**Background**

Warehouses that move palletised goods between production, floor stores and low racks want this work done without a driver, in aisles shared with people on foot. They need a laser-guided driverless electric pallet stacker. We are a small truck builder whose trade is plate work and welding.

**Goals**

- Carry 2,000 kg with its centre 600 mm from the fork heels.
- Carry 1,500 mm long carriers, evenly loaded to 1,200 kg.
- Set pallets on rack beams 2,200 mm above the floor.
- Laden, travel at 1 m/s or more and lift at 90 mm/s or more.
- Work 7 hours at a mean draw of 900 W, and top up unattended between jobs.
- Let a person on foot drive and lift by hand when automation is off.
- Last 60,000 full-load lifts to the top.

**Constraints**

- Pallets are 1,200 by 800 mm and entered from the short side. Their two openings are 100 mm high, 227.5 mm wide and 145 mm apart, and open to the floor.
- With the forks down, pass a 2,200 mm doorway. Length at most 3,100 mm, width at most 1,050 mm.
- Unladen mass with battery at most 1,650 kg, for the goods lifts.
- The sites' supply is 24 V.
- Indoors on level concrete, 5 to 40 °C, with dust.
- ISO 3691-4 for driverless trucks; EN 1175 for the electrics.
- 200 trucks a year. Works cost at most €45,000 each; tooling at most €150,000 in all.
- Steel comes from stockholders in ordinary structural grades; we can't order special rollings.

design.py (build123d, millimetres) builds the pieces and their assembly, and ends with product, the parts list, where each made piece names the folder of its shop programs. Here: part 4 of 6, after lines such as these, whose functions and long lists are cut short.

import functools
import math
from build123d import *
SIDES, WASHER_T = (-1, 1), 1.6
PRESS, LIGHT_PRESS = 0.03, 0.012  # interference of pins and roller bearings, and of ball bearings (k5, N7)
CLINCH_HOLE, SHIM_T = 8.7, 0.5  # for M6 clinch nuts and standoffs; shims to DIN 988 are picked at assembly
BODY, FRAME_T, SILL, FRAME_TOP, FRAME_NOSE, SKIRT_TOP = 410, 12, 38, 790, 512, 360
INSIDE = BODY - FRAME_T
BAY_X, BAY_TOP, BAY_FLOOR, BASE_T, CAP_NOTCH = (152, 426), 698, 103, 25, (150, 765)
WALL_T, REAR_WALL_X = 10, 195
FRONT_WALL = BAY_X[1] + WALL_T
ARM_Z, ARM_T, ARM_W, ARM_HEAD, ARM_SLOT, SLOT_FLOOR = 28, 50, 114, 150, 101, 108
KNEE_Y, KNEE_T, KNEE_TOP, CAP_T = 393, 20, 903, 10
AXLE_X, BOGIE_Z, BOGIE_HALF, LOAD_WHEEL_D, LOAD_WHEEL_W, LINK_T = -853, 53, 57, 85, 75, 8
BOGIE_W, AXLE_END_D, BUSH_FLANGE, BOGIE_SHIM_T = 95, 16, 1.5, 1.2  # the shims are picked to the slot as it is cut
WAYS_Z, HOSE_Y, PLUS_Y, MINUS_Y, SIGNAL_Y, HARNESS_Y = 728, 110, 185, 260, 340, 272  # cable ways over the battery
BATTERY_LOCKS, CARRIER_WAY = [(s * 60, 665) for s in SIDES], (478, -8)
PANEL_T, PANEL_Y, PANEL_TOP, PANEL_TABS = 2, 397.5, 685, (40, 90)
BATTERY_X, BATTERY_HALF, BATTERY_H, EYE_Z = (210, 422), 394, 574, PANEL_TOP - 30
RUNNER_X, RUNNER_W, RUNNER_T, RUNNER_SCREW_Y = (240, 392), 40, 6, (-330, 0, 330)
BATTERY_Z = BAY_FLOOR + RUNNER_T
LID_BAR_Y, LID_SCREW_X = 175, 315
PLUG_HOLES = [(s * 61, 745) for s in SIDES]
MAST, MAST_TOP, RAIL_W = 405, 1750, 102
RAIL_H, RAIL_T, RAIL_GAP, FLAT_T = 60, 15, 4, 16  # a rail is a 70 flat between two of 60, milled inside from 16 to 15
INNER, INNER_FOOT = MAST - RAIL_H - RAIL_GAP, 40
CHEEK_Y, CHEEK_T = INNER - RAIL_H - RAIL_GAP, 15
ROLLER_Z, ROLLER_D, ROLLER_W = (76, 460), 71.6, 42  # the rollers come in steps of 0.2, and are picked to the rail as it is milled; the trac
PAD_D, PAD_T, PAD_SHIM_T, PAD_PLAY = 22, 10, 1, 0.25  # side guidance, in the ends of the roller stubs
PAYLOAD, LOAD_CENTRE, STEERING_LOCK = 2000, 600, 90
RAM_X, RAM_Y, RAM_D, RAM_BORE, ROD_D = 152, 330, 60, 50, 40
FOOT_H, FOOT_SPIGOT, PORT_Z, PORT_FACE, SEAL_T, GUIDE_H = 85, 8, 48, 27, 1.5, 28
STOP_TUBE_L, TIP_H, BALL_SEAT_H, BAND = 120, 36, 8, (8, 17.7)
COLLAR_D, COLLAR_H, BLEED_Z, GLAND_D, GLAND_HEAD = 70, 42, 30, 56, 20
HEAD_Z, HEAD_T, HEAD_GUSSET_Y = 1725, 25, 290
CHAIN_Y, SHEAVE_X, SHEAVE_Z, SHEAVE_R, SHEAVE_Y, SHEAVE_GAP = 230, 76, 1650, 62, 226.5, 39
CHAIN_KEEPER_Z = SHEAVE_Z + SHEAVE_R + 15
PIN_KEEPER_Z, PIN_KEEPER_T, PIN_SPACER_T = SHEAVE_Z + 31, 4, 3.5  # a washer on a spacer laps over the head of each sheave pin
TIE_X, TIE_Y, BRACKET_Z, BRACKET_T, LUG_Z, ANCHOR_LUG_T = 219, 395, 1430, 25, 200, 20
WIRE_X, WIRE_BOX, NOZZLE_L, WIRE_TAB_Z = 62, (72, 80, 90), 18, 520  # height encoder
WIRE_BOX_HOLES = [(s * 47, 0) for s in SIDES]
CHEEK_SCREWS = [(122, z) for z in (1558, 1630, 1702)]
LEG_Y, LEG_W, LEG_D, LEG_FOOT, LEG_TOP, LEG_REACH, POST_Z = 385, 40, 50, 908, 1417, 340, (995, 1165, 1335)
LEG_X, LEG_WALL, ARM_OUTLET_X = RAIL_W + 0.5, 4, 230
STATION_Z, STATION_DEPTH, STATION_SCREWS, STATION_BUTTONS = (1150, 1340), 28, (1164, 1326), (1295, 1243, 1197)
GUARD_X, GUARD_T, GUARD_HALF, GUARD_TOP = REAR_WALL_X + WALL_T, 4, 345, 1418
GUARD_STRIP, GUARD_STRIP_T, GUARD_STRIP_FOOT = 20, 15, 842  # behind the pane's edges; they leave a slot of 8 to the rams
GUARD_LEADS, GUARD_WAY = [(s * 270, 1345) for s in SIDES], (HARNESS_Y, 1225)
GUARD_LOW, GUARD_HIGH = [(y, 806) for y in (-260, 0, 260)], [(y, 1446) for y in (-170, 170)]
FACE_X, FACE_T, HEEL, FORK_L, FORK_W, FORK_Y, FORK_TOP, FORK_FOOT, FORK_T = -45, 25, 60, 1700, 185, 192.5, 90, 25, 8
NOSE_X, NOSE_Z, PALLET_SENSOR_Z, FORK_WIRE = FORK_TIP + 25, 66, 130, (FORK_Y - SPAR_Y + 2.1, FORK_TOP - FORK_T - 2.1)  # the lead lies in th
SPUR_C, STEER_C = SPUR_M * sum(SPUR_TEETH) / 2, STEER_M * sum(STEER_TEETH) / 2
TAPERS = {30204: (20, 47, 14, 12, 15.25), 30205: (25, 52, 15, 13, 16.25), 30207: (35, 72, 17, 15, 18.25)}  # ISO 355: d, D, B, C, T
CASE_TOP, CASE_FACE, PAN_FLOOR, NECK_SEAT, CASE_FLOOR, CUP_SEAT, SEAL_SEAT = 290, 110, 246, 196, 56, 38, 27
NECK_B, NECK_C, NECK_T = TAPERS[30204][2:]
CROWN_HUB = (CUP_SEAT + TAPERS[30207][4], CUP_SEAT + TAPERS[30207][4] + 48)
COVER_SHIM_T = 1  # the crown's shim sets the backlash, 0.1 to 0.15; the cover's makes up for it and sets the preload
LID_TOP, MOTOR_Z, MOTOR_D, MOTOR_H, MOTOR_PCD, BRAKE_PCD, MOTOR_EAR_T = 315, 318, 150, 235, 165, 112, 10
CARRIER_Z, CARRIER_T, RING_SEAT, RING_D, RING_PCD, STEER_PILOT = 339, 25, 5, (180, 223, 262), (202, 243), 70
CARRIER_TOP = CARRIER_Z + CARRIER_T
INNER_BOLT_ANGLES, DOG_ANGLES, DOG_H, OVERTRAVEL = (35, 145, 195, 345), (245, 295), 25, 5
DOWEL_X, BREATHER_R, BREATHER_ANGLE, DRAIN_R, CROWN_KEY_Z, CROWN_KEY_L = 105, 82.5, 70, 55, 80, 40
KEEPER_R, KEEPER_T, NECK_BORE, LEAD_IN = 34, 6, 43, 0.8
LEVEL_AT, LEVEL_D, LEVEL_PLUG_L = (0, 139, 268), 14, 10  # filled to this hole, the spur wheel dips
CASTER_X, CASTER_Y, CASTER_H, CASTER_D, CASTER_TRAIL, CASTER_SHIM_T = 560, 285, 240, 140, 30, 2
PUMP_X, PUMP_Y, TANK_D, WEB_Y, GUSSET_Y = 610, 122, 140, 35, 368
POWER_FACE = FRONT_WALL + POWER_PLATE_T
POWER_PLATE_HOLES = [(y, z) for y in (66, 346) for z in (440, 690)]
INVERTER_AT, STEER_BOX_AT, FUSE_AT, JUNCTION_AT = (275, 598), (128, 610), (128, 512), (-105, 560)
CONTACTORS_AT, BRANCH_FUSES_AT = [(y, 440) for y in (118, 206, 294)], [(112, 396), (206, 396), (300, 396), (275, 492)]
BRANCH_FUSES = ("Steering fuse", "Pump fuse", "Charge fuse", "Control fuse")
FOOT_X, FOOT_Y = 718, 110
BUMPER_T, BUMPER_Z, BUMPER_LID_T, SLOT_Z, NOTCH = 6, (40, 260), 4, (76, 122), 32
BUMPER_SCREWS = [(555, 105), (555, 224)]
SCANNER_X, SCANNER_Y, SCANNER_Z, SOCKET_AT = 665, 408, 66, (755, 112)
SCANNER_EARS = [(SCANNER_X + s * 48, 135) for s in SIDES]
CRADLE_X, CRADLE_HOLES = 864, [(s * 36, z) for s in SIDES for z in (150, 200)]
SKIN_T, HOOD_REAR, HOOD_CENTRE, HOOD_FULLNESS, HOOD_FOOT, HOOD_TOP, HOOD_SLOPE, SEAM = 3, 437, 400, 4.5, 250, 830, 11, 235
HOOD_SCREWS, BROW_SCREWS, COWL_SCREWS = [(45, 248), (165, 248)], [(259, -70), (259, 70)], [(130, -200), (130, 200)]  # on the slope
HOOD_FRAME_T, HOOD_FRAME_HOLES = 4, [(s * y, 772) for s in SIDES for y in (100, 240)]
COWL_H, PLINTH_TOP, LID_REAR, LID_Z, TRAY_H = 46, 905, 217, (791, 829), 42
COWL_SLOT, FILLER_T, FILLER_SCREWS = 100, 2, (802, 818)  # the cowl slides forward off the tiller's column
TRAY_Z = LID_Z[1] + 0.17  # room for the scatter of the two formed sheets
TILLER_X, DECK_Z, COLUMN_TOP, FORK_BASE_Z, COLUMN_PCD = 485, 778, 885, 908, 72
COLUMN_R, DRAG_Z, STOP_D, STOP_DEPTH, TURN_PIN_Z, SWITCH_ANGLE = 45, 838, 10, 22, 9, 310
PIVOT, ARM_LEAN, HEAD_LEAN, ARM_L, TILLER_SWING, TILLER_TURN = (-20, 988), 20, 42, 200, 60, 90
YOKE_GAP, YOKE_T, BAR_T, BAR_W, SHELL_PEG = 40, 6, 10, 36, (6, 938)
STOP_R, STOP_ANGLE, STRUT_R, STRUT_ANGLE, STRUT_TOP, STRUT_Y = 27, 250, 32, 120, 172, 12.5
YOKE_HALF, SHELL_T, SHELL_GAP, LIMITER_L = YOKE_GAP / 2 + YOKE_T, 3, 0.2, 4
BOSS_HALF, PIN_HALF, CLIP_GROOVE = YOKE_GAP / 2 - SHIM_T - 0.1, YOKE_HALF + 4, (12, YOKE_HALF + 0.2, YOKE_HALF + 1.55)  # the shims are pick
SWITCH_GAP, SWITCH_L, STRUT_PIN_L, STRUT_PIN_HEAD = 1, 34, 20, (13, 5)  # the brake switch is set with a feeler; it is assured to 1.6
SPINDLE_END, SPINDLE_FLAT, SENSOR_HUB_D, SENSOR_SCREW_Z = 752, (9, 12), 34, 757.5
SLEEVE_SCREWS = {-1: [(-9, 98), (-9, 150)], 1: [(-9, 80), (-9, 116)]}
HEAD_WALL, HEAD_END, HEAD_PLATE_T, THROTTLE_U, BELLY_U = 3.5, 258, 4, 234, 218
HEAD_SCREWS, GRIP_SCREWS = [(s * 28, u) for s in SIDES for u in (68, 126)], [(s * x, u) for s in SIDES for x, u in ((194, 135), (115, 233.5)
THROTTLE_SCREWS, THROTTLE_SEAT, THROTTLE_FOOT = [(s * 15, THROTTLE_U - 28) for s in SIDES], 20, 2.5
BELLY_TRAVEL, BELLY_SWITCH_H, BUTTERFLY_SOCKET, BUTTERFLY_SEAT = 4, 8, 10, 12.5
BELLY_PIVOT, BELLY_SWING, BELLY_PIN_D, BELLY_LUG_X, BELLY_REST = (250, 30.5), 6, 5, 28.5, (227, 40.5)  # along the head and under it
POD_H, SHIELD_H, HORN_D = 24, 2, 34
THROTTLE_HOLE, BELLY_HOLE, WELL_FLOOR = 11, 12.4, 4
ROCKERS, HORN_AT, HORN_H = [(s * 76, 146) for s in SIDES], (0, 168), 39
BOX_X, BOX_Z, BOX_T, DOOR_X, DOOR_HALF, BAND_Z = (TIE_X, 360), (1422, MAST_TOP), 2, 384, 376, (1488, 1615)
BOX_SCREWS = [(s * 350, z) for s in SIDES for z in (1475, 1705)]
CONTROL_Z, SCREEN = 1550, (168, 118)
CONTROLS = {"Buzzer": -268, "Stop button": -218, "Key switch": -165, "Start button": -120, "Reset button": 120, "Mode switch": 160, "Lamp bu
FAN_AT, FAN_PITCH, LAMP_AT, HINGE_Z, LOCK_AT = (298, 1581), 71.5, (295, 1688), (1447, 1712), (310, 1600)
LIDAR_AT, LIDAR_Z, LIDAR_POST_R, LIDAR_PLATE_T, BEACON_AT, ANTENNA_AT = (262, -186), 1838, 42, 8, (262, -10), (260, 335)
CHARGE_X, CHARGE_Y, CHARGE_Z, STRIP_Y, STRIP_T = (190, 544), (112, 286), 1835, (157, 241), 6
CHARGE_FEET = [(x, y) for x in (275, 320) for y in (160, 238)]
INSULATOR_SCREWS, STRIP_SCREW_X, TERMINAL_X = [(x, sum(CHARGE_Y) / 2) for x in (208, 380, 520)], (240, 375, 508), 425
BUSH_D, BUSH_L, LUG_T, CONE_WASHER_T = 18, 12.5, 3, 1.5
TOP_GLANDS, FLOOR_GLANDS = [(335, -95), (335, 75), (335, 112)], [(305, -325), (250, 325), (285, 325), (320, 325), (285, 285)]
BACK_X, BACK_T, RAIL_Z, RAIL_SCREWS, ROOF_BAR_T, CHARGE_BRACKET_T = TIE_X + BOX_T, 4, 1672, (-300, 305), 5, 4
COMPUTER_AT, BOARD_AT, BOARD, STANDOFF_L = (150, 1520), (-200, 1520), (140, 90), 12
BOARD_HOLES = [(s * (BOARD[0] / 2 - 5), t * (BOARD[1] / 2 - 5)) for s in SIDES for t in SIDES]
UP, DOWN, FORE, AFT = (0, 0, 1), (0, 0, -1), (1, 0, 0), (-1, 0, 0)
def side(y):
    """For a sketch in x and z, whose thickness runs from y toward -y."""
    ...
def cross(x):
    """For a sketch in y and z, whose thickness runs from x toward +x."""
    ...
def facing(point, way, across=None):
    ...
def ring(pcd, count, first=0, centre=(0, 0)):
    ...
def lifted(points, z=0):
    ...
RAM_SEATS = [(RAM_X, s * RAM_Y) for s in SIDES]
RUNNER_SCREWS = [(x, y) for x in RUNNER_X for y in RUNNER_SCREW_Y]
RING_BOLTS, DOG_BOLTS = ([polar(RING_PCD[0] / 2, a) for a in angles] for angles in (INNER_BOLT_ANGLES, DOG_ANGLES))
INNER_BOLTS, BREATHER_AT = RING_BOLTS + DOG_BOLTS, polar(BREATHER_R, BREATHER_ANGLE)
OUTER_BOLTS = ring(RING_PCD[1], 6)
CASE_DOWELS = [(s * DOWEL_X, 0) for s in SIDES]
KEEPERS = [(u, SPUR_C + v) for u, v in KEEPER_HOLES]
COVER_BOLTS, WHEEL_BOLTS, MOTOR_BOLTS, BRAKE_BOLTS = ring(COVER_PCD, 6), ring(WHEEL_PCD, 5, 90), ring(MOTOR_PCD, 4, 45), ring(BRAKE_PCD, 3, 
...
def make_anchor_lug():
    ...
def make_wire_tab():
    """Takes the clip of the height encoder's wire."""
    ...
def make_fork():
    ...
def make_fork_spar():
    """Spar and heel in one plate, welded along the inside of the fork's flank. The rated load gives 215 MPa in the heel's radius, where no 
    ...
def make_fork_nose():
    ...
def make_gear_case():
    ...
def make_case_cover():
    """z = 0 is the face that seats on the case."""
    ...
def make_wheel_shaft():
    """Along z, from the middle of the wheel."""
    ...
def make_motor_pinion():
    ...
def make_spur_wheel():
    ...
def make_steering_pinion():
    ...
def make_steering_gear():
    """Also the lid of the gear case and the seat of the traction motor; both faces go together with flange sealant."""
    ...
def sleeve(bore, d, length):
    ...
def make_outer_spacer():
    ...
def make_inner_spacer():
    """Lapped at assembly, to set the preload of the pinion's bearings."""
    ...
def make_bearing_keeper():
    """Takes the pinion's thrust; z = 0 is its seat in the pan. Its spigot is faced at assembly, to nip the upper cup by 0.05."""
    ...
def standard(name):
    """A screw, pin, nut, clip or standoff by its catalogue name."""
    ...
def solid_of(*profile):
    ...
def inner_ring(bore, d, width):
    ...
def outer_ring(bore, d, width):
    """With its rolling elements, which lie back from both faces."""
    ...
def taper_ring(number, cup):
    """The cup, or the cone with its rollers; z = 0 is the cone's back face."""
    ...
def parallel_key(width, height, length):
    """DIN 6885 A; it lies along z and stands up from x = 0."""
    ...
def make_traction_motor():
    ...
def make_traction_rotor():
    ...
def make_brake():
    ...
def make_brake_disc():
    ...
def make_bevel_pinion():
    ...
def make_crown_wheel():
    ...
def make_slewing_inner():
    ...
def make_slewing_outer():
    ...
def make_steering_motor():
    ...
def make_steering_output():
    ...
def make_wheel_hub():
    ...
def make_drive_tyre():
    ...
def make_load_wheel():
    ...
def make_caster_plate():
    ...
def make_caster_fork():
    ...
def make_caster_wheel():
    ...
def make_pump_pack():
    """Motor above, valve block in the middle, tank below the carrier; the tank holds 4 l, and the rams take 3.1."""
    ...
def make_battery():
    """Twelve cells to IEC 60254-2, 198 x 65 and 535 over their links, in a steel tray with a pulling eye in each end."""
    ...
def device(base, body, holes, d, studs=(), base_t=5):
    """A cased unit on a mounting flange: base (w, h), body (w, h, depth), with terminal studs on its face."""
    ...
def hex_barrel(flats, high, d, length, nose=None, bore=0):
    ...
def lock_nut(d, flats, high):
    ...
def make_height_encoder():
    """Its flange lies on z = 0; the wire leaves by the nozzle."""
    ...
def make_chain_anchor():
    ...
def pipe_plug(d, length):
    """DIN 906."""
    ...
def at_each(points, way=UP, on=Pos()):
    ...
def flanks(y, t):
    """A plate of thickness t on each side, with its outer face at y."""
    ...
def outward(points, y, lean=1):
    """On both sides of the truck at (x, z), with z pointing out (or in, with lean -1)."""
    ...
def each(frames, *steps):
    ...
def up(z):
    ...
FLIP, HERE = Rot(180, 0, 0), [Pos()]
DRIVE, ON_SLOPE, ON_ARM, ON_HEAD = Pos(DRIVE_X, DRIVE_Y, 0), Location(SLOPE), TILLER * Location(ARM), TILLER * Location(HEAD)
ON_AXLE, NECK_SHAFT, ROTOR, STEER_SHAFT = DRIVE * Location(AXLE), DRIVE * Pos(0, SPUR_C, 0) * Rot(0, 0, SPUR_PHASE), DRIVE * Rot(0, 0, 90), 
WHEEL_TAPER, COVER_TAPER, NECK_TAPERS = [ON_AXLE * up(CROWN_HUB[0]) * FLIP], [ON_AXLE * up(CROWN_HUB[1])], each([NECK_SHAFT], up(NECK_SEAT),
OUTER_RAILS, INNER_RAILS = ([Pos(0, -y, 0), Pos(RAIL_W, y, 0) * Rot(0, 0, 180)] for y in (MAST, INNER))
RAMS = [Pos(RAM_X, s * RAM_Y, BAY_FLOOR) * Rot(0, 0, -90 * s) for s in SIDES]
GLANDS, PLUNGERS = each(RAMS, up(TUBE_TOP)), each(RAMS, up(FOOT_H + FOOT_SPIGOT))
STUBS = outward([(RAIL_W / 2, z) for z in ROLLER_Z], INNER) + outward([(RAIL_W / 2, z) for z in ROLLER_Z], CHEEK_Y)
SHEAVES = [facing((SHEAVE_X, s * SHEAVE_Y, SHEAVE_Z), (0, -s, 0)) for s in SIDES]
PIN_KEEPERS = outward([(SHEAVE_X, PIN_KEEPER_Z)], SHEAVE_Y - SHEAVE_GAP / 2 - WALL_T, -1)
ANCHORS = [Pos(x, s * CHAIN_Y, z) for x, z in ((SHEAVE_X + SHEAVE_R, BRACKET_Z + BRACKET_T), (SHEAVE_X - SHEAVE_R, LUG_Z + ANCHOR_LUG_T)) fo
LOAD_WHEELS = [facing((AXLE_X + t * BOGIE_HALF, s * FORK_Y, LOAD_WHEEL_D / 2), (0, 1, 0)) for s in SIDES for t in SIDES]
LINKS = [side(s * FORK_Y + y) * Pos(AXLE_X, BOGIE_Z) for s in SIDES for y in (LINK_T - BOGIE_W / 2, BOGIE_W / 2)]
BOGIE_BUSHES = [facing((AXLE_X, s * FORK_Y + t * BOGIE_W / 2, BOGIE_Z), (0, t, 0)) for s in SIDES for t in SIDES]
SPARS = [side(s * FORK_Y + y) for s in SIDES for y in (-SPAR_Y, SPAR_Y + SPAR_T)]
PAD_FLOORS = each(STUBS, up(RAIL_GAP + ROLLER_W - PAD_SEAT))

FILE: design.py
CASTER, ON_POWER, ON_BACK, ON_DOOR = Pos(CASTER_X, CASTER_Y, 0), cross(POWER_FACE), cross(BACK_X + BACK_T), cross(DOOR_X)
ON_RAIL, ON_SCREEN, ON_BOARD = ON_BACK * Pos(0, RAIL_Z), ON_DOOR * Pos(0, CONTROL_Z), cross(BACK_X + STANDOFF_L) * Pos(*BOARD_AT)
ON_LIDAR = Pos(*LIDAR_AT, LIDAR_Z)
PLUG = facing((BAY_X[1], 0, PLUG_HOLES[0][1]), AFT, (0, -1, 0))
LEG_MIDDLE, INSULATOR_TOP = LEG_X + LEG_D / 2, CHARGE_Z + 15
TERMINALS = [Pos(TERMINAL_X, y, INSULATOR_TOP - BUSH_L) for y in STRIP_Y]
STATIONS = [facing((LEG_MIDDLE, s * MAST, 0), (0, s, 0), (-s, 0, 0)) for s in SIDES]
SIDE_BUTTONS = [each(STATIONS, Pos(0, z, STATION_DEPTH)) for z in STATION_BUTTONS]
CONTROL = {name: [ON_DOOR * Pos(y, CONTROL_Z)] for name, y in CONTROLS.items()}
LAMPS, FANS, ROOF_DEVICES = outward([LAMP_AT], MAST), outward([FAN_AT], MAST), [Pos(*BEACON_AT, MAST_TOP), Pos(*ANTENNA_AT, MAST_TOP)]
BOX_GLANDS = at_each(lifted(TOP_GLANDS, BOX_Z[1])) + at_each(lifted(FLOOR_GLANDS, BOX_Z[0]), DOWN)
SIDE_SCANNERS = [Pos(SCANNER_X, s * SCANNER_Y, SCANNER_Z) * Rot(0, 0, 90 - 90 * s) for s in SIDES]
PIVOT_AXIS = TILLER * facing((PIVOT[0], 0, PIVOT[1]), (0, 1, 0))
PIVOT_ENDS = [PIVOT_AXIS, PIVOT_AXIS * FLIP]
ON_BAR, BELLY = TILLER * Location(BAR), ON_HEAD * facing((0, HEAD_END, 0), (0, 1, 0))
ON_PODS, ON_HORN = ([ON_HEAD * Pos(u, v, -top) * FLIP for u, v in points] for points, top in ((ROCKERS, POD_H), ([HORN_AT], HORN_H)))


def nuts_behind(frames, t):
    return each(frames, up(-t) * FLIP)


def holes_of(frames, points, z):
    return each(frames, *[Pos(u, v, z) for u, v in points])


PLACES = {
    "Base plate": [up(BAY_FLOOR - BASE_T)], "Wheel arm": [Pos(0, -FORK_Y, ARM_Z + ARM_T) * FLIP, Pos(0, FORK_Y, ARM_Z)],
    "Mast knee": flanks(KNEE_Y, KNEE_T), "Frame cap": flanks(KNEE_Y + CAP_T, CAP_T), "Battery runner": [Pos(x, 0, BAY_FLOOR) for x in RUNNER_X],
    "Rear bulkhead": [cross(REAR_WALL_X)], "Front bulkhead": [cross(BAY_X[1])], "Near frame": [side(-INSIDE)], "Far frame": [side(BODY)],
    "Lid bar": [Pos(0, s * LID_BAR_Y, LID_Z[1] - SKIN_T - WALL_T) for s in SIDES],
    "Drive carrier": [up(CARRIER_Z)], "Carrier web": [side(WEB_Y + WALL_T)],
    "Carrier gusset": each(flanks(GUSSET_Y + WALL_T, WALL_T), Pos(FRONT_WALL, CARRIER_TOP)),
    "Steering stop": [DRIVE * up(CARRIER_TOP) * Rot(0, 0, DOG_ANGLES[1] + STEERING_LOCK + OVERTRAVEL),
                      DRIVE * up(CARRIER_TOP + WALL_T) * Rot(0, 0, DOG_ANGLES[0] - STEERING_LOCK - OVERTRAVEL) * FLIP],
    "Caster shim": [CASTER * up(CASTER_H)], "Caster hanger": [CASTER], "Bumper lug": flanks(BODY - BUMPER_T, WALL_T), "Tiller deck": [TILLER * up(DECK_Z)],
    # Flanges 2 and 3 of each mast are the back ones, near and far
    "Outer rail web": OUTER_RAILS, "Outer rail flange": each(OUTER_RAILS, Pos(), Pos(RAIL_W, 0, SILL + MAST_TOP) * Rot(0, 180, 0)), "Mast tie": HERE,
    "Ram bracket": [up(BRACKET_Z + BRACKET_T) * FLIP, up(BRACKET_Z)],
    "Support post": at_each([(RAIL_W, s * LEG_Y, z) for s in SIDES for z in POST_Z], FORE),
    "Mast guard": [cross(GUARD_X)], "Guard strip": [cross(GUARD_X - GUARD_STRIP_T) * Pos(s * RAM_Y, 0) for s in SIDES],
    "Guard grommet": holes_of([cross(GUARD_X)], GUARD_LEADS, GUARD_T), "Guard harness grommet": holes_of([cross(GUARD_X)], [GUARD_WAY], GUARD_T),
    "Inner rail web": INNER_RAILS, "Inner rail flange": each(INNER_RAILS, Pos(), Pos(RAIL_W, 0, INNER_FOOT + MAST_TOP) * Rot(0, 180, 0)),
    "Lower web": [cross(RAIL_W)], "Upper web": [cross(RAIL_W)], "Mast head": [up(HEAD_Z)], "Head gusset": flanks(HEAD_GUSSET_Y, WALL_T),
    "Sheave cheek": [side(s * SHEAVE_Y + y) for s in SIDES for y in (-SHEAVE_GAP / 2, SHEAVE_GAP / 2 + WALL_T)],
    "Carriage stop": flanks(CHEEK_Y, CHEEK_T),
    "Roller stub": STUBS, "Roller race": each(STUBS, up(RAIL_GAP)), "Mast roller": each(STUBS, up(RAIL_GAP)), "Pad shim": PAD_FLOORS, "Side pad": each(PAD_FLOORS, up(PAD_SHIM_T)),
    "Sheave": each(SHEAVES, up(-18)), "Sheave pin": each(SHEAVES, up(-SHEAVE_GAP / 2 - WALL_T)), "Pin keeper spacer": PIN_KEEPERS, "Pin keeper": each(PIN_KEEPERS, up(PIN_SPACER_T)),
    "Sheave race": each(SHEAVES, up(-19)), "Sheave bearing": each(SHEAVES, up(-18.5)),
    "Chain anchor": ANCHORS, "Anchor nut": ANCHORS, "Anchor lock nut": nuts_behind(ANCHORS[:2], BRACKET_T) + nuts_behind(ANCHORS[2:], ANCHOR_LUG_T),
    "Ram foot": RAMS, "Ram tube": RAMS, "Ram collar": GLANDS, "Ram gland": GLANDS, "Gland O-ring": each(GLANDS, up(COLLAR_H - 4)),
    "Rod seal": each(GLANDS, up(COLLAR_H + GLAND_HEAD - 16)), "Rod wiper": each(GLANDS, up(COLLAR_H + GLAND_HEAD - 5)),
    "Guide band": each(GLANDS, up(BAND[0])), "Stop tube": each(PLUNGERS, up(GUIDE_H + 0.5)), "Rod tip": at_each(lifted(RAM_SEATS, HEAD_Z - BALL_SEAT_H - TIP_H)),
    "Ball seat": at_each(lifted(RAM_SEATS, HEAD_Z - BALL_SEAT_H) + lifted(RAM_SEATS, HEAD_Z + HEAD_T)),
    "Rod guide": PLUNGERS, "Ram rod": each(PLUNGERS, up(GUIDE_H)), "Bleed plug": each(GLANDS, facing((COLLAR_D / 2, 0, BLEED_Z), FORE)),
    "Port seal": each(RAMS, facing((PORT_FACE, 0, PORT_Z), FORE)), "Burst valve": each(RAMS, facing((PORT_FACE + SEAL_T, 0, PORT_Z), FORE)),
    "Carriage plate": [cross(FACE_X)], "Carriage cheek": flanks(CHEEK_Y, CHEEK_T), "Anchor lug": [up(LUG_Z + ANCHOR_LUG_T) * FLIP, up(LUG_Z)],
    "Fork": [Pos(0, s * FORK_Y, 0) for s in SIDES], "Fork spar": SPARS, "Wire tab": [up(WIRE_TAB_Z)],
    "Fork nose": [cross(NOSE_X) * Pos(s * FORK_Y, 0) for s in SIDES],
    "Load sensor": at_each([*[(NOSE_X, s * FORK_Y, NOSE_Z) for s in SIDES], (FACE_X, 0, PALLET_SENSOR_Z)], AFT),
    "Height encoder": [Pos(WIRE_X, 0, BAY_FLOOR)],
    "Bogie link": LINKS, "Bogie bush": BOGIE_BUSHES,
    "Bogie shim": each(BOGIE_BUSHES, up(BUSH_FLANGE)), "Load wheel": LOAD_WHEELS, "Load wheel race": each(LOAD_WHEELS, up(LINK_T - BOGIE_W / 2)), "Load axle": each(LOAD_WHEELS, up(-BOGIE_W / 2)),
    "Bogie pin": outward([(AXLE_X, BOGIE_Z)], FORK_Y - ARM_HEAD / 2),
    "Caster plate": [CASTER], "Caster fork": [CASTER], "Caster wheel": [CASTER * facing((-CASTER_TRAIL, 0, CASTER_D / 2), (0, 1, 0))],
    "Gear case": [DRIVE], "Case cover": [ON_AXLE * up(CASE_FACE)], "Cover O-ring": [ON_AXLE * up(CASE_FACE - 3.75)], "Shaft seal": [ON_AXLE * up(SEAL_SEAT)],
    "Wheel shaft": [ON_AXLE], "Wheel hub": [ON_AXLE], "Drive tyre": [ON_AXLE], "Crown wheel": [ON_AXLE], "Crown key": [ON_AXLE * Rot(0, 0, a) * Pos(11, 0, CROWN_KEY_Z) for a in (0, 180)],
    "Wheel cup": WHEEL_TAPER, "Wheel cone": WHEEL_TAPER, "Cover cup": COVER_TAPER, "Cover cone": COVER_TAPER,
    "Shaft washer": each(COVER_TAPER, up(TAPERS[30205][2])), "Cover shim": each(COVER_TAPER, up(TAPERS[30205][4])), "Pinion shim": [NECK_SHAFT * up(NECK_SEAT - SHIM_T)],
    "Crown shim": [ON_AXLE * up(CROWN_HUB[0])], "Level plug": [DRIVE * facing(LEVEL_AT, (0, 1, 0))],
    "Drain seal": [ON_AXLE * Pos(0, DRAIN_R, CASE_FACE + 9)], "Breather": [DRIVE * Pos(*BREATHER_AT, MOTOR_Z)], "Dog sleeve": holes_of([DRIVE], DOG_BOLTS, LID_TOP + 25),
    "Bevel pinion": [NECK_SHAFT], "Neck cup": NECK_TAPERS, "Neck cone": NECK_TAPERS, "Bearing keeper": [DRIVE * Pos(0, SPUR_C, PAN_FLOOR)],
    "Outer spacer": [NECK_SHAFT * up(NECK_SEAT + NECK_T)], "Inner spacer": [NECK_SHAFT * up(NECK_SEAT + NECK_B)],
    "Spur wheel": [NECK_SHAFT * up(258)], "Spur nut": [NECK_SHAFT * up(278)], "Gear key": [NECK_SHAFT * Pos(6.5, 0, 263), STEER_SHAFT * Pos(6.5, 0, 304), ROTOR * Pos(6.5, 0, MOTOR_Z + MOTOR_H + 11)],
    "Motor pinion": [ROTOR * up(257)], "Motor key": [ROTOR * Pos(5, 0, 268)], "Pinion washer": [ROTOR * up(257) * FLIP],
    "Traction motor": [DRIVE * up(MOTOR_Z)], "Traction rotor": [ROTOR], "Brake": [DRIVE * up(MOTOR_Z + MOTOR_H)], "Brake disc": [ROTOR * up(MOTOR_Z + MOTOR_H)],
    "Steering gear": [DRIVE * up(CASE_TOP)], "Slewing inner ring": [DRIVE * up(LID_TOP)], "Slewing outer ring": [DRIVE * up(CARRIER_Z + RING_SEAT - 25)],
    "Steering motor": [Pos(*STEER_AT, CARRIER_TOP)], "Steering output": [STEER_SHAFT], "Steering pinion": [STEER_SHAFT * up(291)],
    "Steering washer": [STEER_SHAFT * up(291) * FLIP],
    "Pump pack": [Pos(PUMP_X, PUMP_Y, CARRIER_TOP)], "Battery": [Pos(sum(BATTERY_X) / 2, 0, BATTERY_Z)], "Battery plug": [PLUG],
    "Power plate": [cross(FRONT_WALL)], "Traction inverter": [ON_POWER * Pos(*INVERTER_AT)], "Steering controller": [ON_POWER * Pos(*STEER_BOX_AT)],
    "Main contactor": [ON_POWER * Pos(*CONTACTORS_AT[0])], "Contactor": [ON_POWER * Pos(*c) for c in CONTACTORS_AT[1:]],
    "Main fuse": [ON_POWER * Pos(*FUSE_AT)], "Junction box": [cross(FRONT_WALL) * Pos(*JUNCTION_AT)],
    **{name: [ON_POWER * Pos(*at)] for name, at in zip(BRANCH_FUSES, BRANCH_FUSES_AT)},
    "Hose grommet": [facing((x, s * HOSE_Y, WAYS_Z), way) for x, way in ((REAR_WALL_X, AFT), (FRONT_WALL, FORE)) for s in SIDES],
    "Harness grommet": [facing((REAR_WALL_X, HARNESS_Y, WAYS_Z), AFT), *at_each([(FRONT_WALL, y, WAYS_Z) for y in (PLUS_Y, MINUS_Y, SIGNAL_Y)], FORE)],
    "Carrier grommet": [Pos(*CARRIER_WAY, CARRIER_TOP)],
    "Bumper": HERE, "Bumper band": HERE, "Bumper lid": [up(BUMPER_Z[1] - BUMPER_LID_T)], "Bumper floor": [up(SLOT_Z[0] - BUMPER_LID_T)],
    "Scanner cradle": [cross(CRADLE_X)], "Near scanner guard": HERE, "Far scanner guard": HERE,
    "Side scanner": SIDE_SCANNERS, "Side scanner window": SIDE_SCANNERS, "Service socket": outward([SOCKET_AT], BODY),
    "Safety scanner": [Pos(CRADLE_X + BUMPER_T, 0, 0)], "Safety scanner window": [Pos(CRADLE_X + BUMPER_T + 57, 0, 0)],
    "Near hood": HERE, "Far hood": HERE, "Brow": HERE, "Recess panel": HERE, "Panel foot": [Pos(0, s * FOOT_Y, 0) for s in SIDES],
    "Hood frame": [ON_SLOPE], "Cowl": [ON_SLOPE], "Cowl filler": [TILLER], "Battery lid": HERE, "Lid tray": [Pos(LID_SCREW_X, 0, TRAY_Z)],
    "Battery panel": [facing((sum(BAY_X) / 2, s * PANEL_Y, 0), (0, s, 0), (-s, 0, 0)) for s in SIDES],
    "Tiller column": [TILLER * up(FRAME_TOP)], "Tiller spindle": [TILLER * up(COLUMN_TOP)], "Spindle nut": [TILLER * up(FRAME_TOP) * FLIP],
    "Column bearing": each([TILLER], up(FRAME_TOP), up(COLUMN_TOP - 15)), "Column race": each([TILLER], up(FRAME_TOP), up(COLUMN_TOP - 15)),
    "Angle sensor": [TILLER * up(DECK_Z) * FLIP], "Angle sensor hub": [TILLER], "Yoke base": [TILLER * up(FORK_BASE_Z)], "Yoke cheek": [TILLER * f for f in flanks(YOKE_HALF, YOKE_T)],
    "Tiller bar": [ON_BAR * up(-BAR_T / 2)], "Tiller boss": [PIVOT_AXIS * up(-BOSS_HALF)],
    "Turn stop": holes_of([TILLER], TURN_STOPS, COLUMN_TOP - STOP_DEPTH), "Turn pin": [TILLER * facing((9, 0, COLUMN_TOP + TURN_PIN_Z), FORE)],
    "Swing stop": [TILLER * facing((STOP_PIN[0], -25, STOP_PIN[1]), (0, 1, 0))], "Drag plunger": [TILLER * facing(((25 + LIGHT_PRESS) / 2, 0, DRAG_Z), FORE)],
    **{name: [TILLER * facing((SWITCH_AT[0], -y, SWITCH_AT[1]), (0, -1, 0))] for name, y in (("Brake switch", BAR_T / 2 + SWITCH_GAP), ("Switch nut", YOKE_HALF))},
    "Pivot bush": each(PIVOT_ENDS, up(BOSS_HALF - 15)), "Pivot shim": each(PIVOT_ENDS, up(BOSS_HALF)), "Pivot pin": [PIVOT_AXIS * up(-PIN_HALF)],
    "Strut pin": [TILLER * facing((STRUT_FOOT[0], YOKE_HALF, STRUT_FOOT[1]), (0, 1, 0))],
    "Gas spring": [TILLER * facing((STRUT_FOOT[0], STRUT_Y, STRUT_FOOT[1]), (STRUT_HEAD[0] - STRUT_FOOT[0], 0, STRUT_HEAD[1] - STRUT_FOOT[1]),
                                   (STRUT_HEAD[1] - STRUT_FOOT[1], 0, STRUT_FOOT[0] - STRUT_HEAD[0]))],
    "Near foot shell": [TILLER * side(0)], "Far foot shell": [TILLER * side(0)], "Near sleeve": [ON_BAR], "Far sleeve": [ON_BAR],
    "Head plate": [ON_HEAD * up(-HEAD_PLATE_T / 2)], "Tiller head": [ON_HEAD], "Head cover": [ON_HEAD],
    "Throttle": [ON_HEAD], "Throttle shaft": [ON_HEAD], "Butterfly": [ON_HEAD * facing((s * 45, THROTTLE_U, 0), (s, 0, 0), UP) for s in SIDES],
    "Belly switch": [BELLY], "Belly nut": [BELLY * up(-HEAD_WALL - 3.12)], "Belly plunger": [BELLY], "Belly button": [ON_HEAD * facing((0, BELLY_U, 0), (0, 1, 0), FORE)],
    "Lift rocker": ON_PODS, "Rocker nut": nuts_behind(ON_PODS, HEAD_WALL), "Horn button": ON_HORN, "Horn nut": nuts_behind(ON_HORN, HEAD_WALL),
    "Support leg": [Pos(LEG_MIDDLE, -LEG_Y, 0)], "Far support leg": [Pos(LEG_MIDDLE, LEG_Y, 0)],
    "Tube cap": [facing((LEG_REACH, s * LEG_Y, LEG_TOP - LEG_D / 2), FORE, (0, 1, 0)) for s in SIDES],
    "Support arm": [Pos(0, s * LEG_Y, LEG_TOP - LEG_D / 2) * Rot(90 - 90 * s, 0, 0) for s in SIDES],
    "Support pad": [Pos(0, s * LEG_Y, LEG_TOP) for s in SIDES], "Box cheek": flanks(MAST, MAST - TIE_Y),
    "Button housing": STATIONS, "Side stop button": SIDE_BUTTONS[0], "Side reset button": SIDE_BUTTONS[1], "Side call button": SIDE_BUTTONS[2],
    "Side button nut": nuts_behind(sum(SIDE_BUTTONS, []), 2.5),
    "Box": HERE, "Roof bar": [cross(BOX_X[1] - 1 - ROOF_BAR_T)], "Door post": [ON_BACK * Pos(*LOCK_AT)], "Door": HERE, "Upper fascia": HERE, "Lower fascia": HERE,
    "Hinge foot": [up(z) for z in HINGE_Z], "Hinge leaf": [up(z) for z in HINGE_Z],
    **CONTROL, "Stop collar": CONTROL["Stop button"], "Stop button": each(CONTROL["Stop button"], up(1.5)),
    "Door nut": nuts_behind(sum(CONTROL.values(), []), BOX_T),
    "Touchscreen": [ON_SCREEN], "Screen glass": [ON_SCREEN * up(3)],
    "Screen clamp": [ON_SCREEN * Rot(0, 0, a) * Pos(SCREEN[0] / 2 - 18, 0) for a in (0, 180)],
    "Side lamp": LAMPS, "Beacon": ROOF_DEVICES[:1], "Antenna": ROOF_DEVICES[1:], "Box nut": nuts_behind(LAMPS + ROOF_DEVICES, BOX_T),
    "Fan": nuts_behind(FANS, BOX_T), "Fan grille": FANS, "Cable gland": BOX_GLANDS, "Gland nut": nuts_behind(BOX_GLANDS, BOX_T),
    "Back plate": [cross(BACK_X)], "DIN rail": [ON_RAIL], "Safety controller": [ON_RAIL * Pos(-215, 0)], "Network switch": [ON_RAIL * Pos(-125, 0)],
    "Radio": [ON_RAIL * Pos(-70, 0)], "Converter": [ON_RAIL * Pos(10, 0)], "Key relay": [ON_RAIL * Pos(67, 0)], "Fuse terminals": [ON_RAIL * Pos(150, 0)],
    "Harness terminals": [ON_RAIL * Pos(250, 0)], "Navigation computer": [ON_BACK * Pos(*COMPUTER_AT)], "Interface board": [ON_BOARD],
    "Lidar post": holes_of([Pos(*LIDAR_AT, MAST_TOP)], LIDAR_POSTS, 0), "Lidar plate": [ON_LIDAR * up(-LIDAR_PLATE_T)], "Lidar": [ON_LIDAR], "Lidar head": [ON_LIDAR],
    "Charge bracket": HERE, "Charge plate": [up(CHARGE_Z)], "Insulator": [up(CHARGE_Z + 3)], "Contact strip": [Pos(0, y, INSULATOR_TOP) for y in STRIP_Y],
    "Terminal bush": TERMINALS, "Cable lug": TERMINALS, "Terminal washer": nuts_behind(TERMINALS, LUG_T), "Terminal nut": nuts_behind(TERMINALS, LUG_T + CONE_WASHER_T),
    "Grommet": outward([(ARM_OUTLET_X, LEG_TOP - LEG_D / 2)], LEG_Y - LEG_W / 2, -1),
    "Leg grommet": [Pos(LEG_X + LEG_D, s * LEG_Y, LEG_TOP - LEG_D / 2) * Rot(0, 90, 0) for s in SIDES],
    "Rail washer": holes_of([ON_RAIL], [(y, 0) for y in RAIL_SCREWS], 1),
    "Guard washer": holes_of([cross(GUARD_X)], GUARD_LOW, GUARD_T) + at_each([(GUARD_X, y, z) for y, z in GUARD_HIGH], AFT),
    "Hood washer": holes_of([ON_SLOPE], [(u, s * v) for u, v in HOOD_SCREWS for s in SIDES] + BROW_SCREWS, 0), "Cowl washer": holes_of([ON_SLOPE], COWL_SCREWS, COWL_H),
    "Lid washer": [Pos(LID_SCREW_X, s * LID_BAR_Y, TRAY_Z + SKIN_T) for s in SIDES], "Lid screw": [Pos(LID_SCREW_X, s * LID_BAR_Y, TRAY_Z + SKIN_T + WASHER_T) for s in SIDES],
    "Shell limiter": [TILLER * f for f in outward([PIVOT], PIN_HALF)],
    "Strut bush": [TILLER * facing((STRUT_HEAD[0], BAR_T / 2, STRUT_HEAD[1]), (0, 1, 0))],
    "Sleeve limiter": [f for s in SIDES for f in at_each(lifted(SLEEVE_SCREWS[s], -s * BAR_T / 2), (0, 0, -s), ON_BAR)],
}

# Screws and pins: catalogue name, and where each bears. Thread lock is of medium strength.
FASTENERS = {
    "Bogie set screw with thread lock": ("ISO4026 M8x12", [Pos(AXLE_X, s * (FORK_Y + (ARM_HEAD + ARM_SLOT) / 4), BOGIE_Z + 9.975 + 12) for s in SIDES]),
    "Caster screw": ("ISO4762 M10x20", at_each(lifted(CASTER_BOLTS, CASTER_H - 6), DOWN, CASTER)),
    "Keeper screw with thread lock": ("ISO7380 M6x16", holes_of([DRIVE], KEEPERS, PAN_FLOOR + KEEPER_T)),
    "Shaft bolt with thread lock": ("ISO4017 M10x20", each(PLACES["Shaft washer"], up(4))),
    "Cover screw": ("ISO4762 M6x20", holes_of([ON_AXLE], COVER_BOLTS, CASE_FACE + 9)),
    "Oil plug": ("ISO4762 M10x16", each(PLACES["Drain seal"], up(SEAL_T))),
    "Wheel bolt": ("ISO4017 M12x25", at_each(lifted(WHEEL_BOLTS, -4), DOWN, ON_AXLE)),
    "Pinion screw with thread lock": ("ISO7380 M6x12", [ROTOR * up(255.4) * FLIP]),
    "Motor screw with thread lock": ("ISO4762 M8x25", holes_of([DRIVE], MOTOR_BOLTS, MOTOR_Z + MOTOR_EAR_T)),
    "Brake screw": ("ISO4762 M6x60", holes_of([DRIVE], BRAKE_BOLTS, MOTOR_Z + MOTOR_H + 48)),
    "Case dowel": ("ISO2338 8x30", holes_of([DRIVE], CASE_DOWELS, CASE_TOP - 14)),
    "Inner ring screw": ("ISO4762 M10x65", holes_of([DRIVE], RING_BOLTS, LID_TOP + 25)),
    "Dog screw": ("ISO4762 M10x90", each(PLACES["Dog sleeve"], up(DOG_H))),
    "Outer ring screw": ("ISO4762 M10x40", holes_of([DRIVE], OUTER_BOLTS, CARRIER_TOP)),
    "Steering end screw with thread lock": ("ISO4762 M8x20", [STEER_SHAFT * up(287) * FLIP]),
    "Steering motor screw": ("ISO4762 M8x25", holes_of([Pos(*STEER_AT)], STEER_BOLTS, CARRIER_TOP + 10)),
    "Pump screw": ("ISO4762 M8x25", holes_of([Pos(PUMP_X, PUMP_Y)], PUMP_BOLTS, CARRIER_TOP + 12)),
    "Guide screw with thread lock": ("ISO4762 M12x35", each(PLUNGERS, up(14) * FLIP)),
    "Ram foot screw": ("ISO4762 M12x40", each(RAMS, up(-BASE_T) * FLIP)),
    "Rod screw": ("ISO4017 M12x60", each(PLACES["Ball seat"][2:], up(BALL_SEAT_H))),
    "Chain keeper": ("ISO2338 8x60", [facing((SHEAVE_X, s * (SHEAVE_Y + 30), CHAIN_KEEPER_Z), (0, -s, 0)) for s in SIDES]),
    "Pin keeper screw with thread lock": ("ISO4762 M6x16", each(PLACES["Pin keeper"], up(PIN_KEEPER_T))),
    "Runner screw": ("ISO10642 M6x16", at_each(lifted(RUNNER_SCREWS, BATTERY_Z))),
    "Guard screw": ("ISO7380 M6x12", each(PLACES["Guard washer"], up(WASHER_T))),
    "Encoder screw": ("ISO4762 M6x14", holes_of(PLACES["Height encoder"], WIRE_BOX_HOLES, 5)),
    "Plug screw": ("ISO4762 M6x12", at_each([(BAY_X[1] - 5, y, z) for y, z in PLUG_HOLES], AFT)),
    "Battery lock screw": ("ISO4762 M12x25", at_each([(REAR_WALL_X, y, z) for y, z in BATTERY_LOCKS], AFT)),
    "Device screw": ("ISO4762 M6x14", holes_of(PLACES["Traction inverter"], INVERTER_HOLES, 5) + holes_of(PLACES["Steering controller"], STEER_BOX_HOLES, 5)
                     + holes_of(PLACES["Main contactor"] + PLACES["Contactor"], CONTACTOR_HOLES, 5) + holes_of(PLACES["Main fuse"], FUSE_HOLES, 5)
                     + holes_of([PLACES[name][0] for name in BRANCH_FUSES], BRANCH_HOLES, 5) + holes_of(PLACES["Junction box"], JUNCTION_HOLES, 5)),
    "Power plate screw": ("ISO4762 M8x20", holes_of([ON_POWER], POWER_PLATE_HOLES, 0)),
    "Side scanner screw": ("ISO4762 M5x8", outward(SCANNER_EARS, BODY - BUMPER_T - 3, -1)),

    "Safety scanner screw": ("ISO4762 M5x14", at_each([(CRADLE_X, y, z) for y, z in CRADLE_HOLES], AFT)),
    "Bumper screw": ("ISO7380 M10x16", outward(BUMPER_SCREWS, BODY)),
    "Panel foot screw": ("ISO4762 M8x16", [Pos(FOOT_X, s * FOOT_Y, CARRIER_TOP + 2) for s in SIDES]),
    "Hood frame screw": ("ISO7380 M8x12", holes_of([cross(FRONT_WALL)], HOOD_FRAME_HOLES, HOOD_FRAME_T)),
    "Cowl standoff": ("STANDOFF M6x50", holes_of([ON_SLOPE], COWL_SCREWS, -SKIN_T - HOOD_FRAME_T)),
    "Hood nut": ("CLINCH M6", nuts_behind(PLACES["Hood washer"], SKIN_T + HOOD_FRAME_T)),
    "Hood screw": ("ISO7380 M6x16", each(PLACES["Hood washer"], up(WASHER_T))),
    "Cowl screw": ("ISO7380 M6x12", each(PLACES["Cowl washer"], up(WASHER_T))),
    "Column screw": ("ISO4762 M6x45", holes_of([TILLER], COLUMN_BOLTS, FRAME_TOP + 35)),
    "Filler screw": ("ISO7380 M5x12", at_each([(-COLUMN_R - FILLER_T, 0, z) for z in FILLER_SCREWS], AFT, TILLER)),
    "Sensor screw": ("ISO4762 M4x12", at_each(lifted(SENSOR_BOLTS, DECK_Z - 4), DOWN, TILLER)),
    "Yoke screw": ("ISO4762 M6x20", holes_of([TILLER], YOKE_BOLTS, FORK_BASE_Z + WALL_T)),
    "Pivot clip": ("DIN6799 12", each(PIVOT_ENDS, up(CLIP_GROOVE[1]))),
    "Sensor set screw with thread lock": ("ISO4026 M4x8", [TILLER * facing((SPINDLE_FLAT[0] + 8, 0, SENSOR_SCREW_Z), FORE)]),
    "Strut screw with thread lock": ("ISO7380 M6x25", each(PLACES["Strut bush"], up(15))),
    "Shell screw": ("ISO4762 M6x12", each(PLACES["Shell limiter"], up(LIMITER_L))),
    "Sleeve screw": ("ISO4762 M6x12", each(PLACES["Sleeve limiter"], up(LIMITER_L))),
    "Head screw": ("TAPPING 4.2x19", holes_of([ON_HEAD], HEAD_SCREWS, HEAD_PLATE_T / 2 + WELL_FLOOR)),
    "Grip screw": ("TAPPING 4.2x16", holes_of([ON_HEAD], GRIP_SCREWS, WELL_FLOOR)),
    "Butterfly screw": ("ISO7380 M3x6", each(PLACES["Butterfly"], up(BUTTERFLY_SEAT))),
    "Belly pin": ("ISO2338 5x85", [ON_HEAD * facing((-42.5, *BELLY_PIVOT), FORE)]),
    "Throttle screw": ("TAPPING 3.5x9.5", at_each(lifted(THROTTLE_SCREWS, THROTTLE_SEAT - THROTTLE_FOOT), DOWN, ON_HEAD)),
    "Leg screw": ("ISO7380 M8x16", at_each([(LEG_X + LEG_D, s * LEG_Y, z) for s in SIDES for z in POST_Z], FORE)),
    "Housing screw": ("ISO4762 M4x8", holes_of(STATIONS, [(0, z) for z in STATION_SCREWS], 3)),
    "Cheek screw": ("ISO7380 M8x20", outward(CHEEK_SCREWS, MAST)),
    "Box screw": ("ISO4762 M8x16", holes_of([ON_BACK], BOX_SCREWS, 0)),
    "Fan screw": ("ISO7380 M4x20", holes_of(FANS, FAN_HOLES, 8)),
    "Hinge foot screw": ("ISO7380 M5x8", at_each([(BOX_X[1] - 12, BOX_T - MAST, z - 11) for z in HINGE_Z], (0, 1, 0))),
    "Hinge leaf screw": ("ISO7380 M5x8", [door_edge(z + 11, -BOX_T) * FLIP for z in HINGE_Z]),
    "Clamp screw": ("ISO4762 M4x10", each(PLACES["Screen clamp"], up(-33) * FLIP)),
    "Door screw": ("ISO7380 M6x12", [ON_DOOR * Pos(*LOCK_AT)]),
    "Door post screw": ("ISO10642 M5x16", at_each([(BACK_X, *LOCK_AT)], AFT)),
    "Rail screw": ("ISO7380 M4x6", each(PLACES["Rail washer"], up(0.8))),
    "Computer screw": ("ISO4762 M4x10", holes_of(PLACES["Navigation computer"], COMPUTER_HOLES, 4.5)),
    "Board standoff": ("STANDOFF M3x12", holes_of([ON_BOARD], BOARD_HOLES, -STANDOFF_L)),
    "Board screw": ("ISO7380 M3x6", holes_of([ON_BOARD], BOARD_HOLES, 1.6)),
    "Post screw": ("ISO10642 M6x20", holes_of([ON_LIDAR], LIDAR_POSTS, 0)),
    "Lidar screw": ("ISO4762 M6x16", at_each(lifted(LIDAR_BOLTS, -LIDAR_PLATE_T), DOWN, ON_LIDAR)),
    "Roof screw": ("ISO7380 M6x12", at_each(lifted(ring(2 * LIDAR_POST_R, 3, 0, LIDAR_AT) + CHARGE_FEET, MAST_TOP - BOX_T), DOWN)),
    "Bracket nut": ("CLINCH M6", at_each(lifted(CHARGE_FEET, MAST_TOP + CHARGE_BRACKET_T))),
    "Strip screw": ("ISO10642 M6x16", at_each([(x, y, INSULATOR_TOP + STRIP_T) for x in STRIP_SCREW_X for y in STRIP_Y])),
    "Insulator screw": ("ISO7380 M6x12", at_each(lifted(INSULATOR_SCREWS, CHARGE_Z), DOWN)),
    "Terminal screw": ("ISO10642 M6x30", at_each([(TERMINAL_X, y, INSULATOR_TOP + STRIP_T) for y in STRIP_Y])),
}
PLACES |= {name: places for name, (_, places) in FASTENERS.items()}


def copies(name, piece=None):
    piece = piece or standard(FASTENERS[name][0])
    return [place * piece for place in PLACES[name]]


PUSH_BUTTON = [(14.5, 0), (14.5, 11), (11.5, 11), (11.5, 14, 1.5), (0, 14)]
MUSHROOM = [(15, 0), (15, 16), (11, 16), (11, 24), (20, 24), (20, 40, 7), (0, 41)]
SELECTOR = [(14.5, 0), (14.5, 11), (9, 11), (8, 28, 3), (0, 28)]

if __name__ == "__main__":
    assembly = Compound(children=[
        *copies("Base plate", make_base_plate()),  # Base plate
        *copies("Wheel arm", make_wheel_arm()),  # Wheel arm
        *copies("Rear bulkhead", make_rear_bulkhead()),  # Rear bulkhead
        *copies("Front bulkhead", make_front_bulkhead()),  # Front bulkhead
        *copies("Near frame", make_near_frame()),  # Near frame
        *copies("Far frame", make_far_frame()),  # Far frame
        *copies("Mast knee", make_mast_knee()),  # Mast knee
        *copies("Frame cap", make_frame_cap()),  # Frame cap
        *copies("Battery runner", make_battery_runner()),  # Battery runner
        *copies("Lid bar", make_lid_bar()),  # Lid bar
        *copies("Drive carrier", make_drive_carrier()),  # Drive carrier
        *copies("Steering stop", make_steering_stop()),  # Steering stop
        *copies("Carrier web", make_carrier_web()),  # Carrier web
        *copies("Carrier gusset", make_carrier_gusset()),  # Carrier gusset
        *copies("Caster hanger", make_caster_hanger()),  # Caster hanger
        *copies("Caster shim", make_caster_shim()),  # Caster shim
        *copies("Bumper lug", make_bumper_lug()),  # Bumper lug
        *copies("Tiller deck", make_tiller_deck()),  # Tiller deck
        *copies("Outer rail flange", make_outer_rail_flange()),  # Outer rail flange
        *copies("Outer rail web", make_outer_rail_web()),  # Outer rail web
        *copies("Mast tie", make_mast_tie()),  # Mast tie
        *copies("Ram bracket", make_ram_bracket()),  # Ram bracket
        *copies("Support post", make_support_post()),  # Support post
        *copies("Mast guard", make_mast_guard()),  # Mast guard
        *copies("Guard strip", make_guard_strip()),  # Guard strip
        *copies("Inner rail flange", make_inner_rail_flange()),  # Inner rail flange
        *copies("Inner rail web", make_inner_rail_web()),  # Inner rail web
        *copies("Lower web", make_lower_web()),  # Lower web
        *copies("Upper web", make_upper_web()),  # Upper web
        *copies("Mast head", make_mast_head()),  # Mast head
        *copies("Head gusset", make_head_gusset()),  # Head gusset
        *copies("Sheave cheek", make_sheave_cheek()),  # Sheave cheek
        *copies("Carriage stop", make_carriage_stop()),  # Carriage stop
        *copies("Roller stub", make_roller_stub()),  # Roller stub
        *copies("Roller race", inner_ring(35, ROLLER_D, ROLLER_W)),  # Roller race
        *copies("Mast roller", outer_ring(35, ROLLER_D, ROLLER_W)),  # Mast roller
        *copies("Side pad", make_side_pad()),  # Side pad
        *copies("Pad shim", sleeve(15, 21, PAD_SHIM_T)),  # Pad shim
        *copies("Sheave", make_sheave()),  # Sheave
        *copies("Sheave pin", make_sheave_pin()),  # Sheave pin
        *copies("Pin keeper spacer", sleeve(6.4, 14, PIN_SPACER_T)),  # Pin keeper spacer
        *copies("Pin keeper", sleeve(6.4, 28, PIN_KEEPER_T)),  # Pin keeper
        *copies("Sheave race", inner_ring(40, 68, 38)),  # Sheave race
        *copies("Sheave bearing", outer_ring(40, 68, 37)),  # Sheave bearing
        *copies("Chain anchor", make_chain_anchor()),  # Chain anchor
        *copies("Anchor nut", standard("ISO4032 M16x1.5")),  # Anchor nut
        *copies("Anchor lock nut", standard("ISO4032 M16x1.5")),  # Anchor lock nut
        *copies("Ram foot", make_ram_foot()),  # Ram foot
        *copies("Ram tube", make_ram_tube()),  # Ram tube
        *copies("Ram collar", make_ram_collar()),  # Ram collar
        *copies("Ram gland", make_ram_gland()),  # Ram gland
        *copies("Gland O-ring", standard("ORING 53x2.5")),  # Gland O-ring
        *copies("Rod seal", solid_of((ROD_D / 2 - 0.5, 0), (21, 0), (22, 3), (23, 0), (24.4, 0), (24, 7), (ROD_D / 2, 7))),  # Rod seal
        *copies("Rod wiper", sleeve(ROD_D, 48, 5)),  # Rod wiper
        *copies("Rod guide", make_rod_guide()),  # Rod guide
        *copies("Ram rod", make_ram_rod()),  # Ram rod
        *copies("Rod tip", make_rod_tip()),  # Rod tip
        *copies("Stop tube", make_stop_tube()),  # Stop tube
        *copies("Guide band", sleeve(ROD_D + 0.06, 45, BAND[1] - BAND[0])),  # Guide band
        *copies("Ball seat", sleeve(13, 24, BALL_SEAT_H)),  # Ball seat
        *copies("Burst valve", hex_barrel(22, 26, 16, 14, (16, 12), 8)),  # Burst valve
        *copies("Bleed plug", pipe_plug(8, 6.5)),  # Bleed plug
        *copies("Port seal", sleeve(16.7, 24, SEAL_T)),  # Port seal
        *copies("Carriage plate", make_carriage_plate()),  # Carriage plate
        *copies("Carriage cheek", make_carriage_cheek()),  # Carriage cheek
        *copies("Anchor lug", make_anchor_lug()),  # Anchor lug
        *copies("Wire tab", make_wire_tab()),  # Wire tab
        *copies("Fork", make_fork()),  # Fork
        *copies("Fork spar", make_fork_spar()),  # Fork spar
        *copies("Fork nose", make_fork_nose()),  # Fork nose
        *copies("Load sensor", hex_barrel(24, 5, 18, 45, (18, 12))),  # Load sensor
        *copies("Height encoder", make_height_encoder()),  # Height encoder
        *copies("Bogie link", make_bogie_link()),  # Bogie link
        *copies("Bogie bush", solid_of((10, -LINK_T), (11.5, -LINK_T), (11.5, 0), (15, 0), (15, BUSH_FLANGE), (10, BUSH_FLANGE))),  # Bogie bush
        *copies("Bogie shim", sleeve(20.1, 28, BOGIE_SHIM_T)),  # Bogie shim
        *copies("Load wheel", make_load_wheel()),  # Load wheel
        *copies("Load wheel race", sleeve(20, 28.4, BOGIE_W - 2 * LINK_T)),  # Load wheel race
        *copies("Load axle", make_load_axle()),  # Load axle
        *copies("Bogie pin", make_bogie_pin()),  # Bogie pin
        *copies("Caster plate", make_caster_plate()),  # Caster plate
        *copies("Caster fork", make_caster_fork()),  # Caster fork
        *copies("Caster wheel", make_caster_wheel()),  # Caster wheel
        *copies("Gear case", make_gear_case()),  # Gear case
        *copies("Case cover", make_case_cover()),  # Case cover
        *copies("Cover O-ring", standard("ORING 142x2.5")),  # Cover O-ring
        *copies("Shaft seal", sleeve(45, 62, 8)),  # Shaft seal
        *copies("Wheel shaft", make_wheel_shaft()),  # Wheel shaft
        *copies("Wheel hub", make_wheel_hub()),  # Wheel hub
        *copies("Drive tyre", make_drive_tyre()),  # Drive tyre
        *copies("Crown wheel", make_crown_wheel()),  # Crown wheel
        *copies("Crown key", parallel_key(8, 7, CROWN_KEY_L)),  # Crown key
        *copies("Wheel cup", taper_ring(30207, True)),  # Wheel cup
        *copies("Wheel cone", taper_ring(30207, False)),  # Wheel cone
        *copies("Cover cup", taper_ring(30205, True)),  # Cover cup
        *copies("Cover cone", taper_ring(30205, False)),  # Cover cone
        *copies("Shaft washer", sleeve(10.5, 32, 4)),  # Shaft washer
        *copies("Drain seal", sleeve(10.7, 16, SEAL_T)),  # Drain seal
        *copies("Pinion shim", sleeve(20.1, 28, SHIM_T)),  # Pinion shim
        *copies("Crown shim", sleeve(30.1, 42, SHIM_T)),  # Crown shim
        *copies("Cover shim", sleeve(42, 51.8, COVER_SHIM_T)),  # Cover shim
        *copies("Level plug", pipe_plug(LEVEL_D, LEVEL_PLUG_L)),  # Level plug
        *copies("Bevel pinion", make_bevel_pinion()),  # Bevel pinion
        *copies("Neck cup", taper_ring(30204, True)),  # Neck cup
        *copies("Neck cone", taper_ring(30204, False)),  # Neck cone
        *copies("Outer spacer", make_outer_spacer()),  # Outer spacer
        *copies("Inner spacer", make_inner_spacer()),  # Inner spacer
        *copies("Bearing keeper", make_bearing_keeper()),  # Bearing keeper
        *copies("Spur wheel", make_spur_wheel()),  # Spur wheel
        *copies("Spur nut", lock_nut(16, 24, 8)),  # Spur nut
        *copies("Gear key", parallel_key(6, 6, 20)),  # Gear key
        *copies("Motor pinion", make_motor_pinion()),  # Motor pinion
        *copies("Motor key", parallel_key(5, 5, 16)),  # Motor key
        *copies("Pinion washer", sleeve(6.4, 22, 1.6)),  # Pinion washer
        *copies("Traction motor", make_traction_motor()),  # Traction motor
        *copies("Traction rotor", make_traction_rotor()),  # Traction rotor
        *copies("Brake", make_brake()),  # Brake
        *copies("Brake disc", make_brake_disc()),  # Brake disc
        *copies("Steering gear", make_steering_gear()),  # Steering gear
        *copies("Dog sleeve", sleeve(10.5, 16, DOG_H)),  # Dog sleeve
        *copies("Breather", solid_of((1.5, -8), (4, -8), (4, 0), (6, 0), (6, 14, 2), (0, 14), (0, 10), (1.5, 10))),  # Breather
        *copies("Slewing inner ring", make_slewing_inner()),  # Slewing inner ring
        *copies("Slewing outer ring", make_slewing_outer()),  # Slewing outer ring
        *copies("Steering motor", make_steering_motor()),  # Steering motor
        *copies("Steering output", make_steering_output()),  # Steering output
        *copies("Steering pinion", make_steering_pinion()),  # Steering pinion
        *copies("Steering washer", sleeve(8.4, 28, 4)),  # Steering washer
        *copies("Pump pack", make_pump_pack()),  # Pump pack
        *copies("Battery", make_battery()),  # Battery
        *copies("Battery plug", device((140, 60), (104, 60, 70), [(y, 0) for y, _ in PLUG_HOLES], 6)),  # Battery plug
        *copies("Power plate", make_power_plate()),  # Power plate
        *copies("Traction inverter", device((146, 166), (146, 134, 58), INVERTER_HOLES, 6, [(-56, -15), *[(u, -50) for u in (-56, -28, 0, 28, 56)]])),  # Traction inverter
        *copies("Steering controller", device((116, 116), (116, 84, 41), STEER_BOX_HOLES, 6, [(u, -28) for u in (-40, 0, 40)])),  # Steering controller
        *copies("Main contactor", device((78, 54), (52, 58, 62), CONTACTOR_HOLES, 6, [(-14, 12), (14, 12)])),  # Main contactor
        *copies("Contactor", device((78, 50), (48, 56, 62), CONTACTOR_HOLES, 6, [(-14, 12), (14, 12)])),  # Contactor
        *copies("Main fuse", device((120, 30), (88, 30, 24), FUSE_HOLES, 6, [(-30, 0), (30, 0)])),  # Main fuse
        *copies("Steering fuse", device((84, 26), (52, 26, 24), BRANCH_HOLES, 6, [(-15, 0), (15, 0)])),  # Steering fuse
        *copies("Pump fuse", device((84, 26), (52, 26, 24), BRANCH_HOLES, 6, [(-15, 0), (15, 0)])),  # Pump fuse
        *copies("Charge fuse", device((84, 26), (52, 26, 24), BRANCH_HOLES, 6, [(-15, 0), (15, 0)])),  # Charge fuse
        *copies("Control fuse", device((84, 26), (52, 26, 24), BRANCH_HOLES, 6, [(-15, 0), (15, 0)])),  # Control fuse
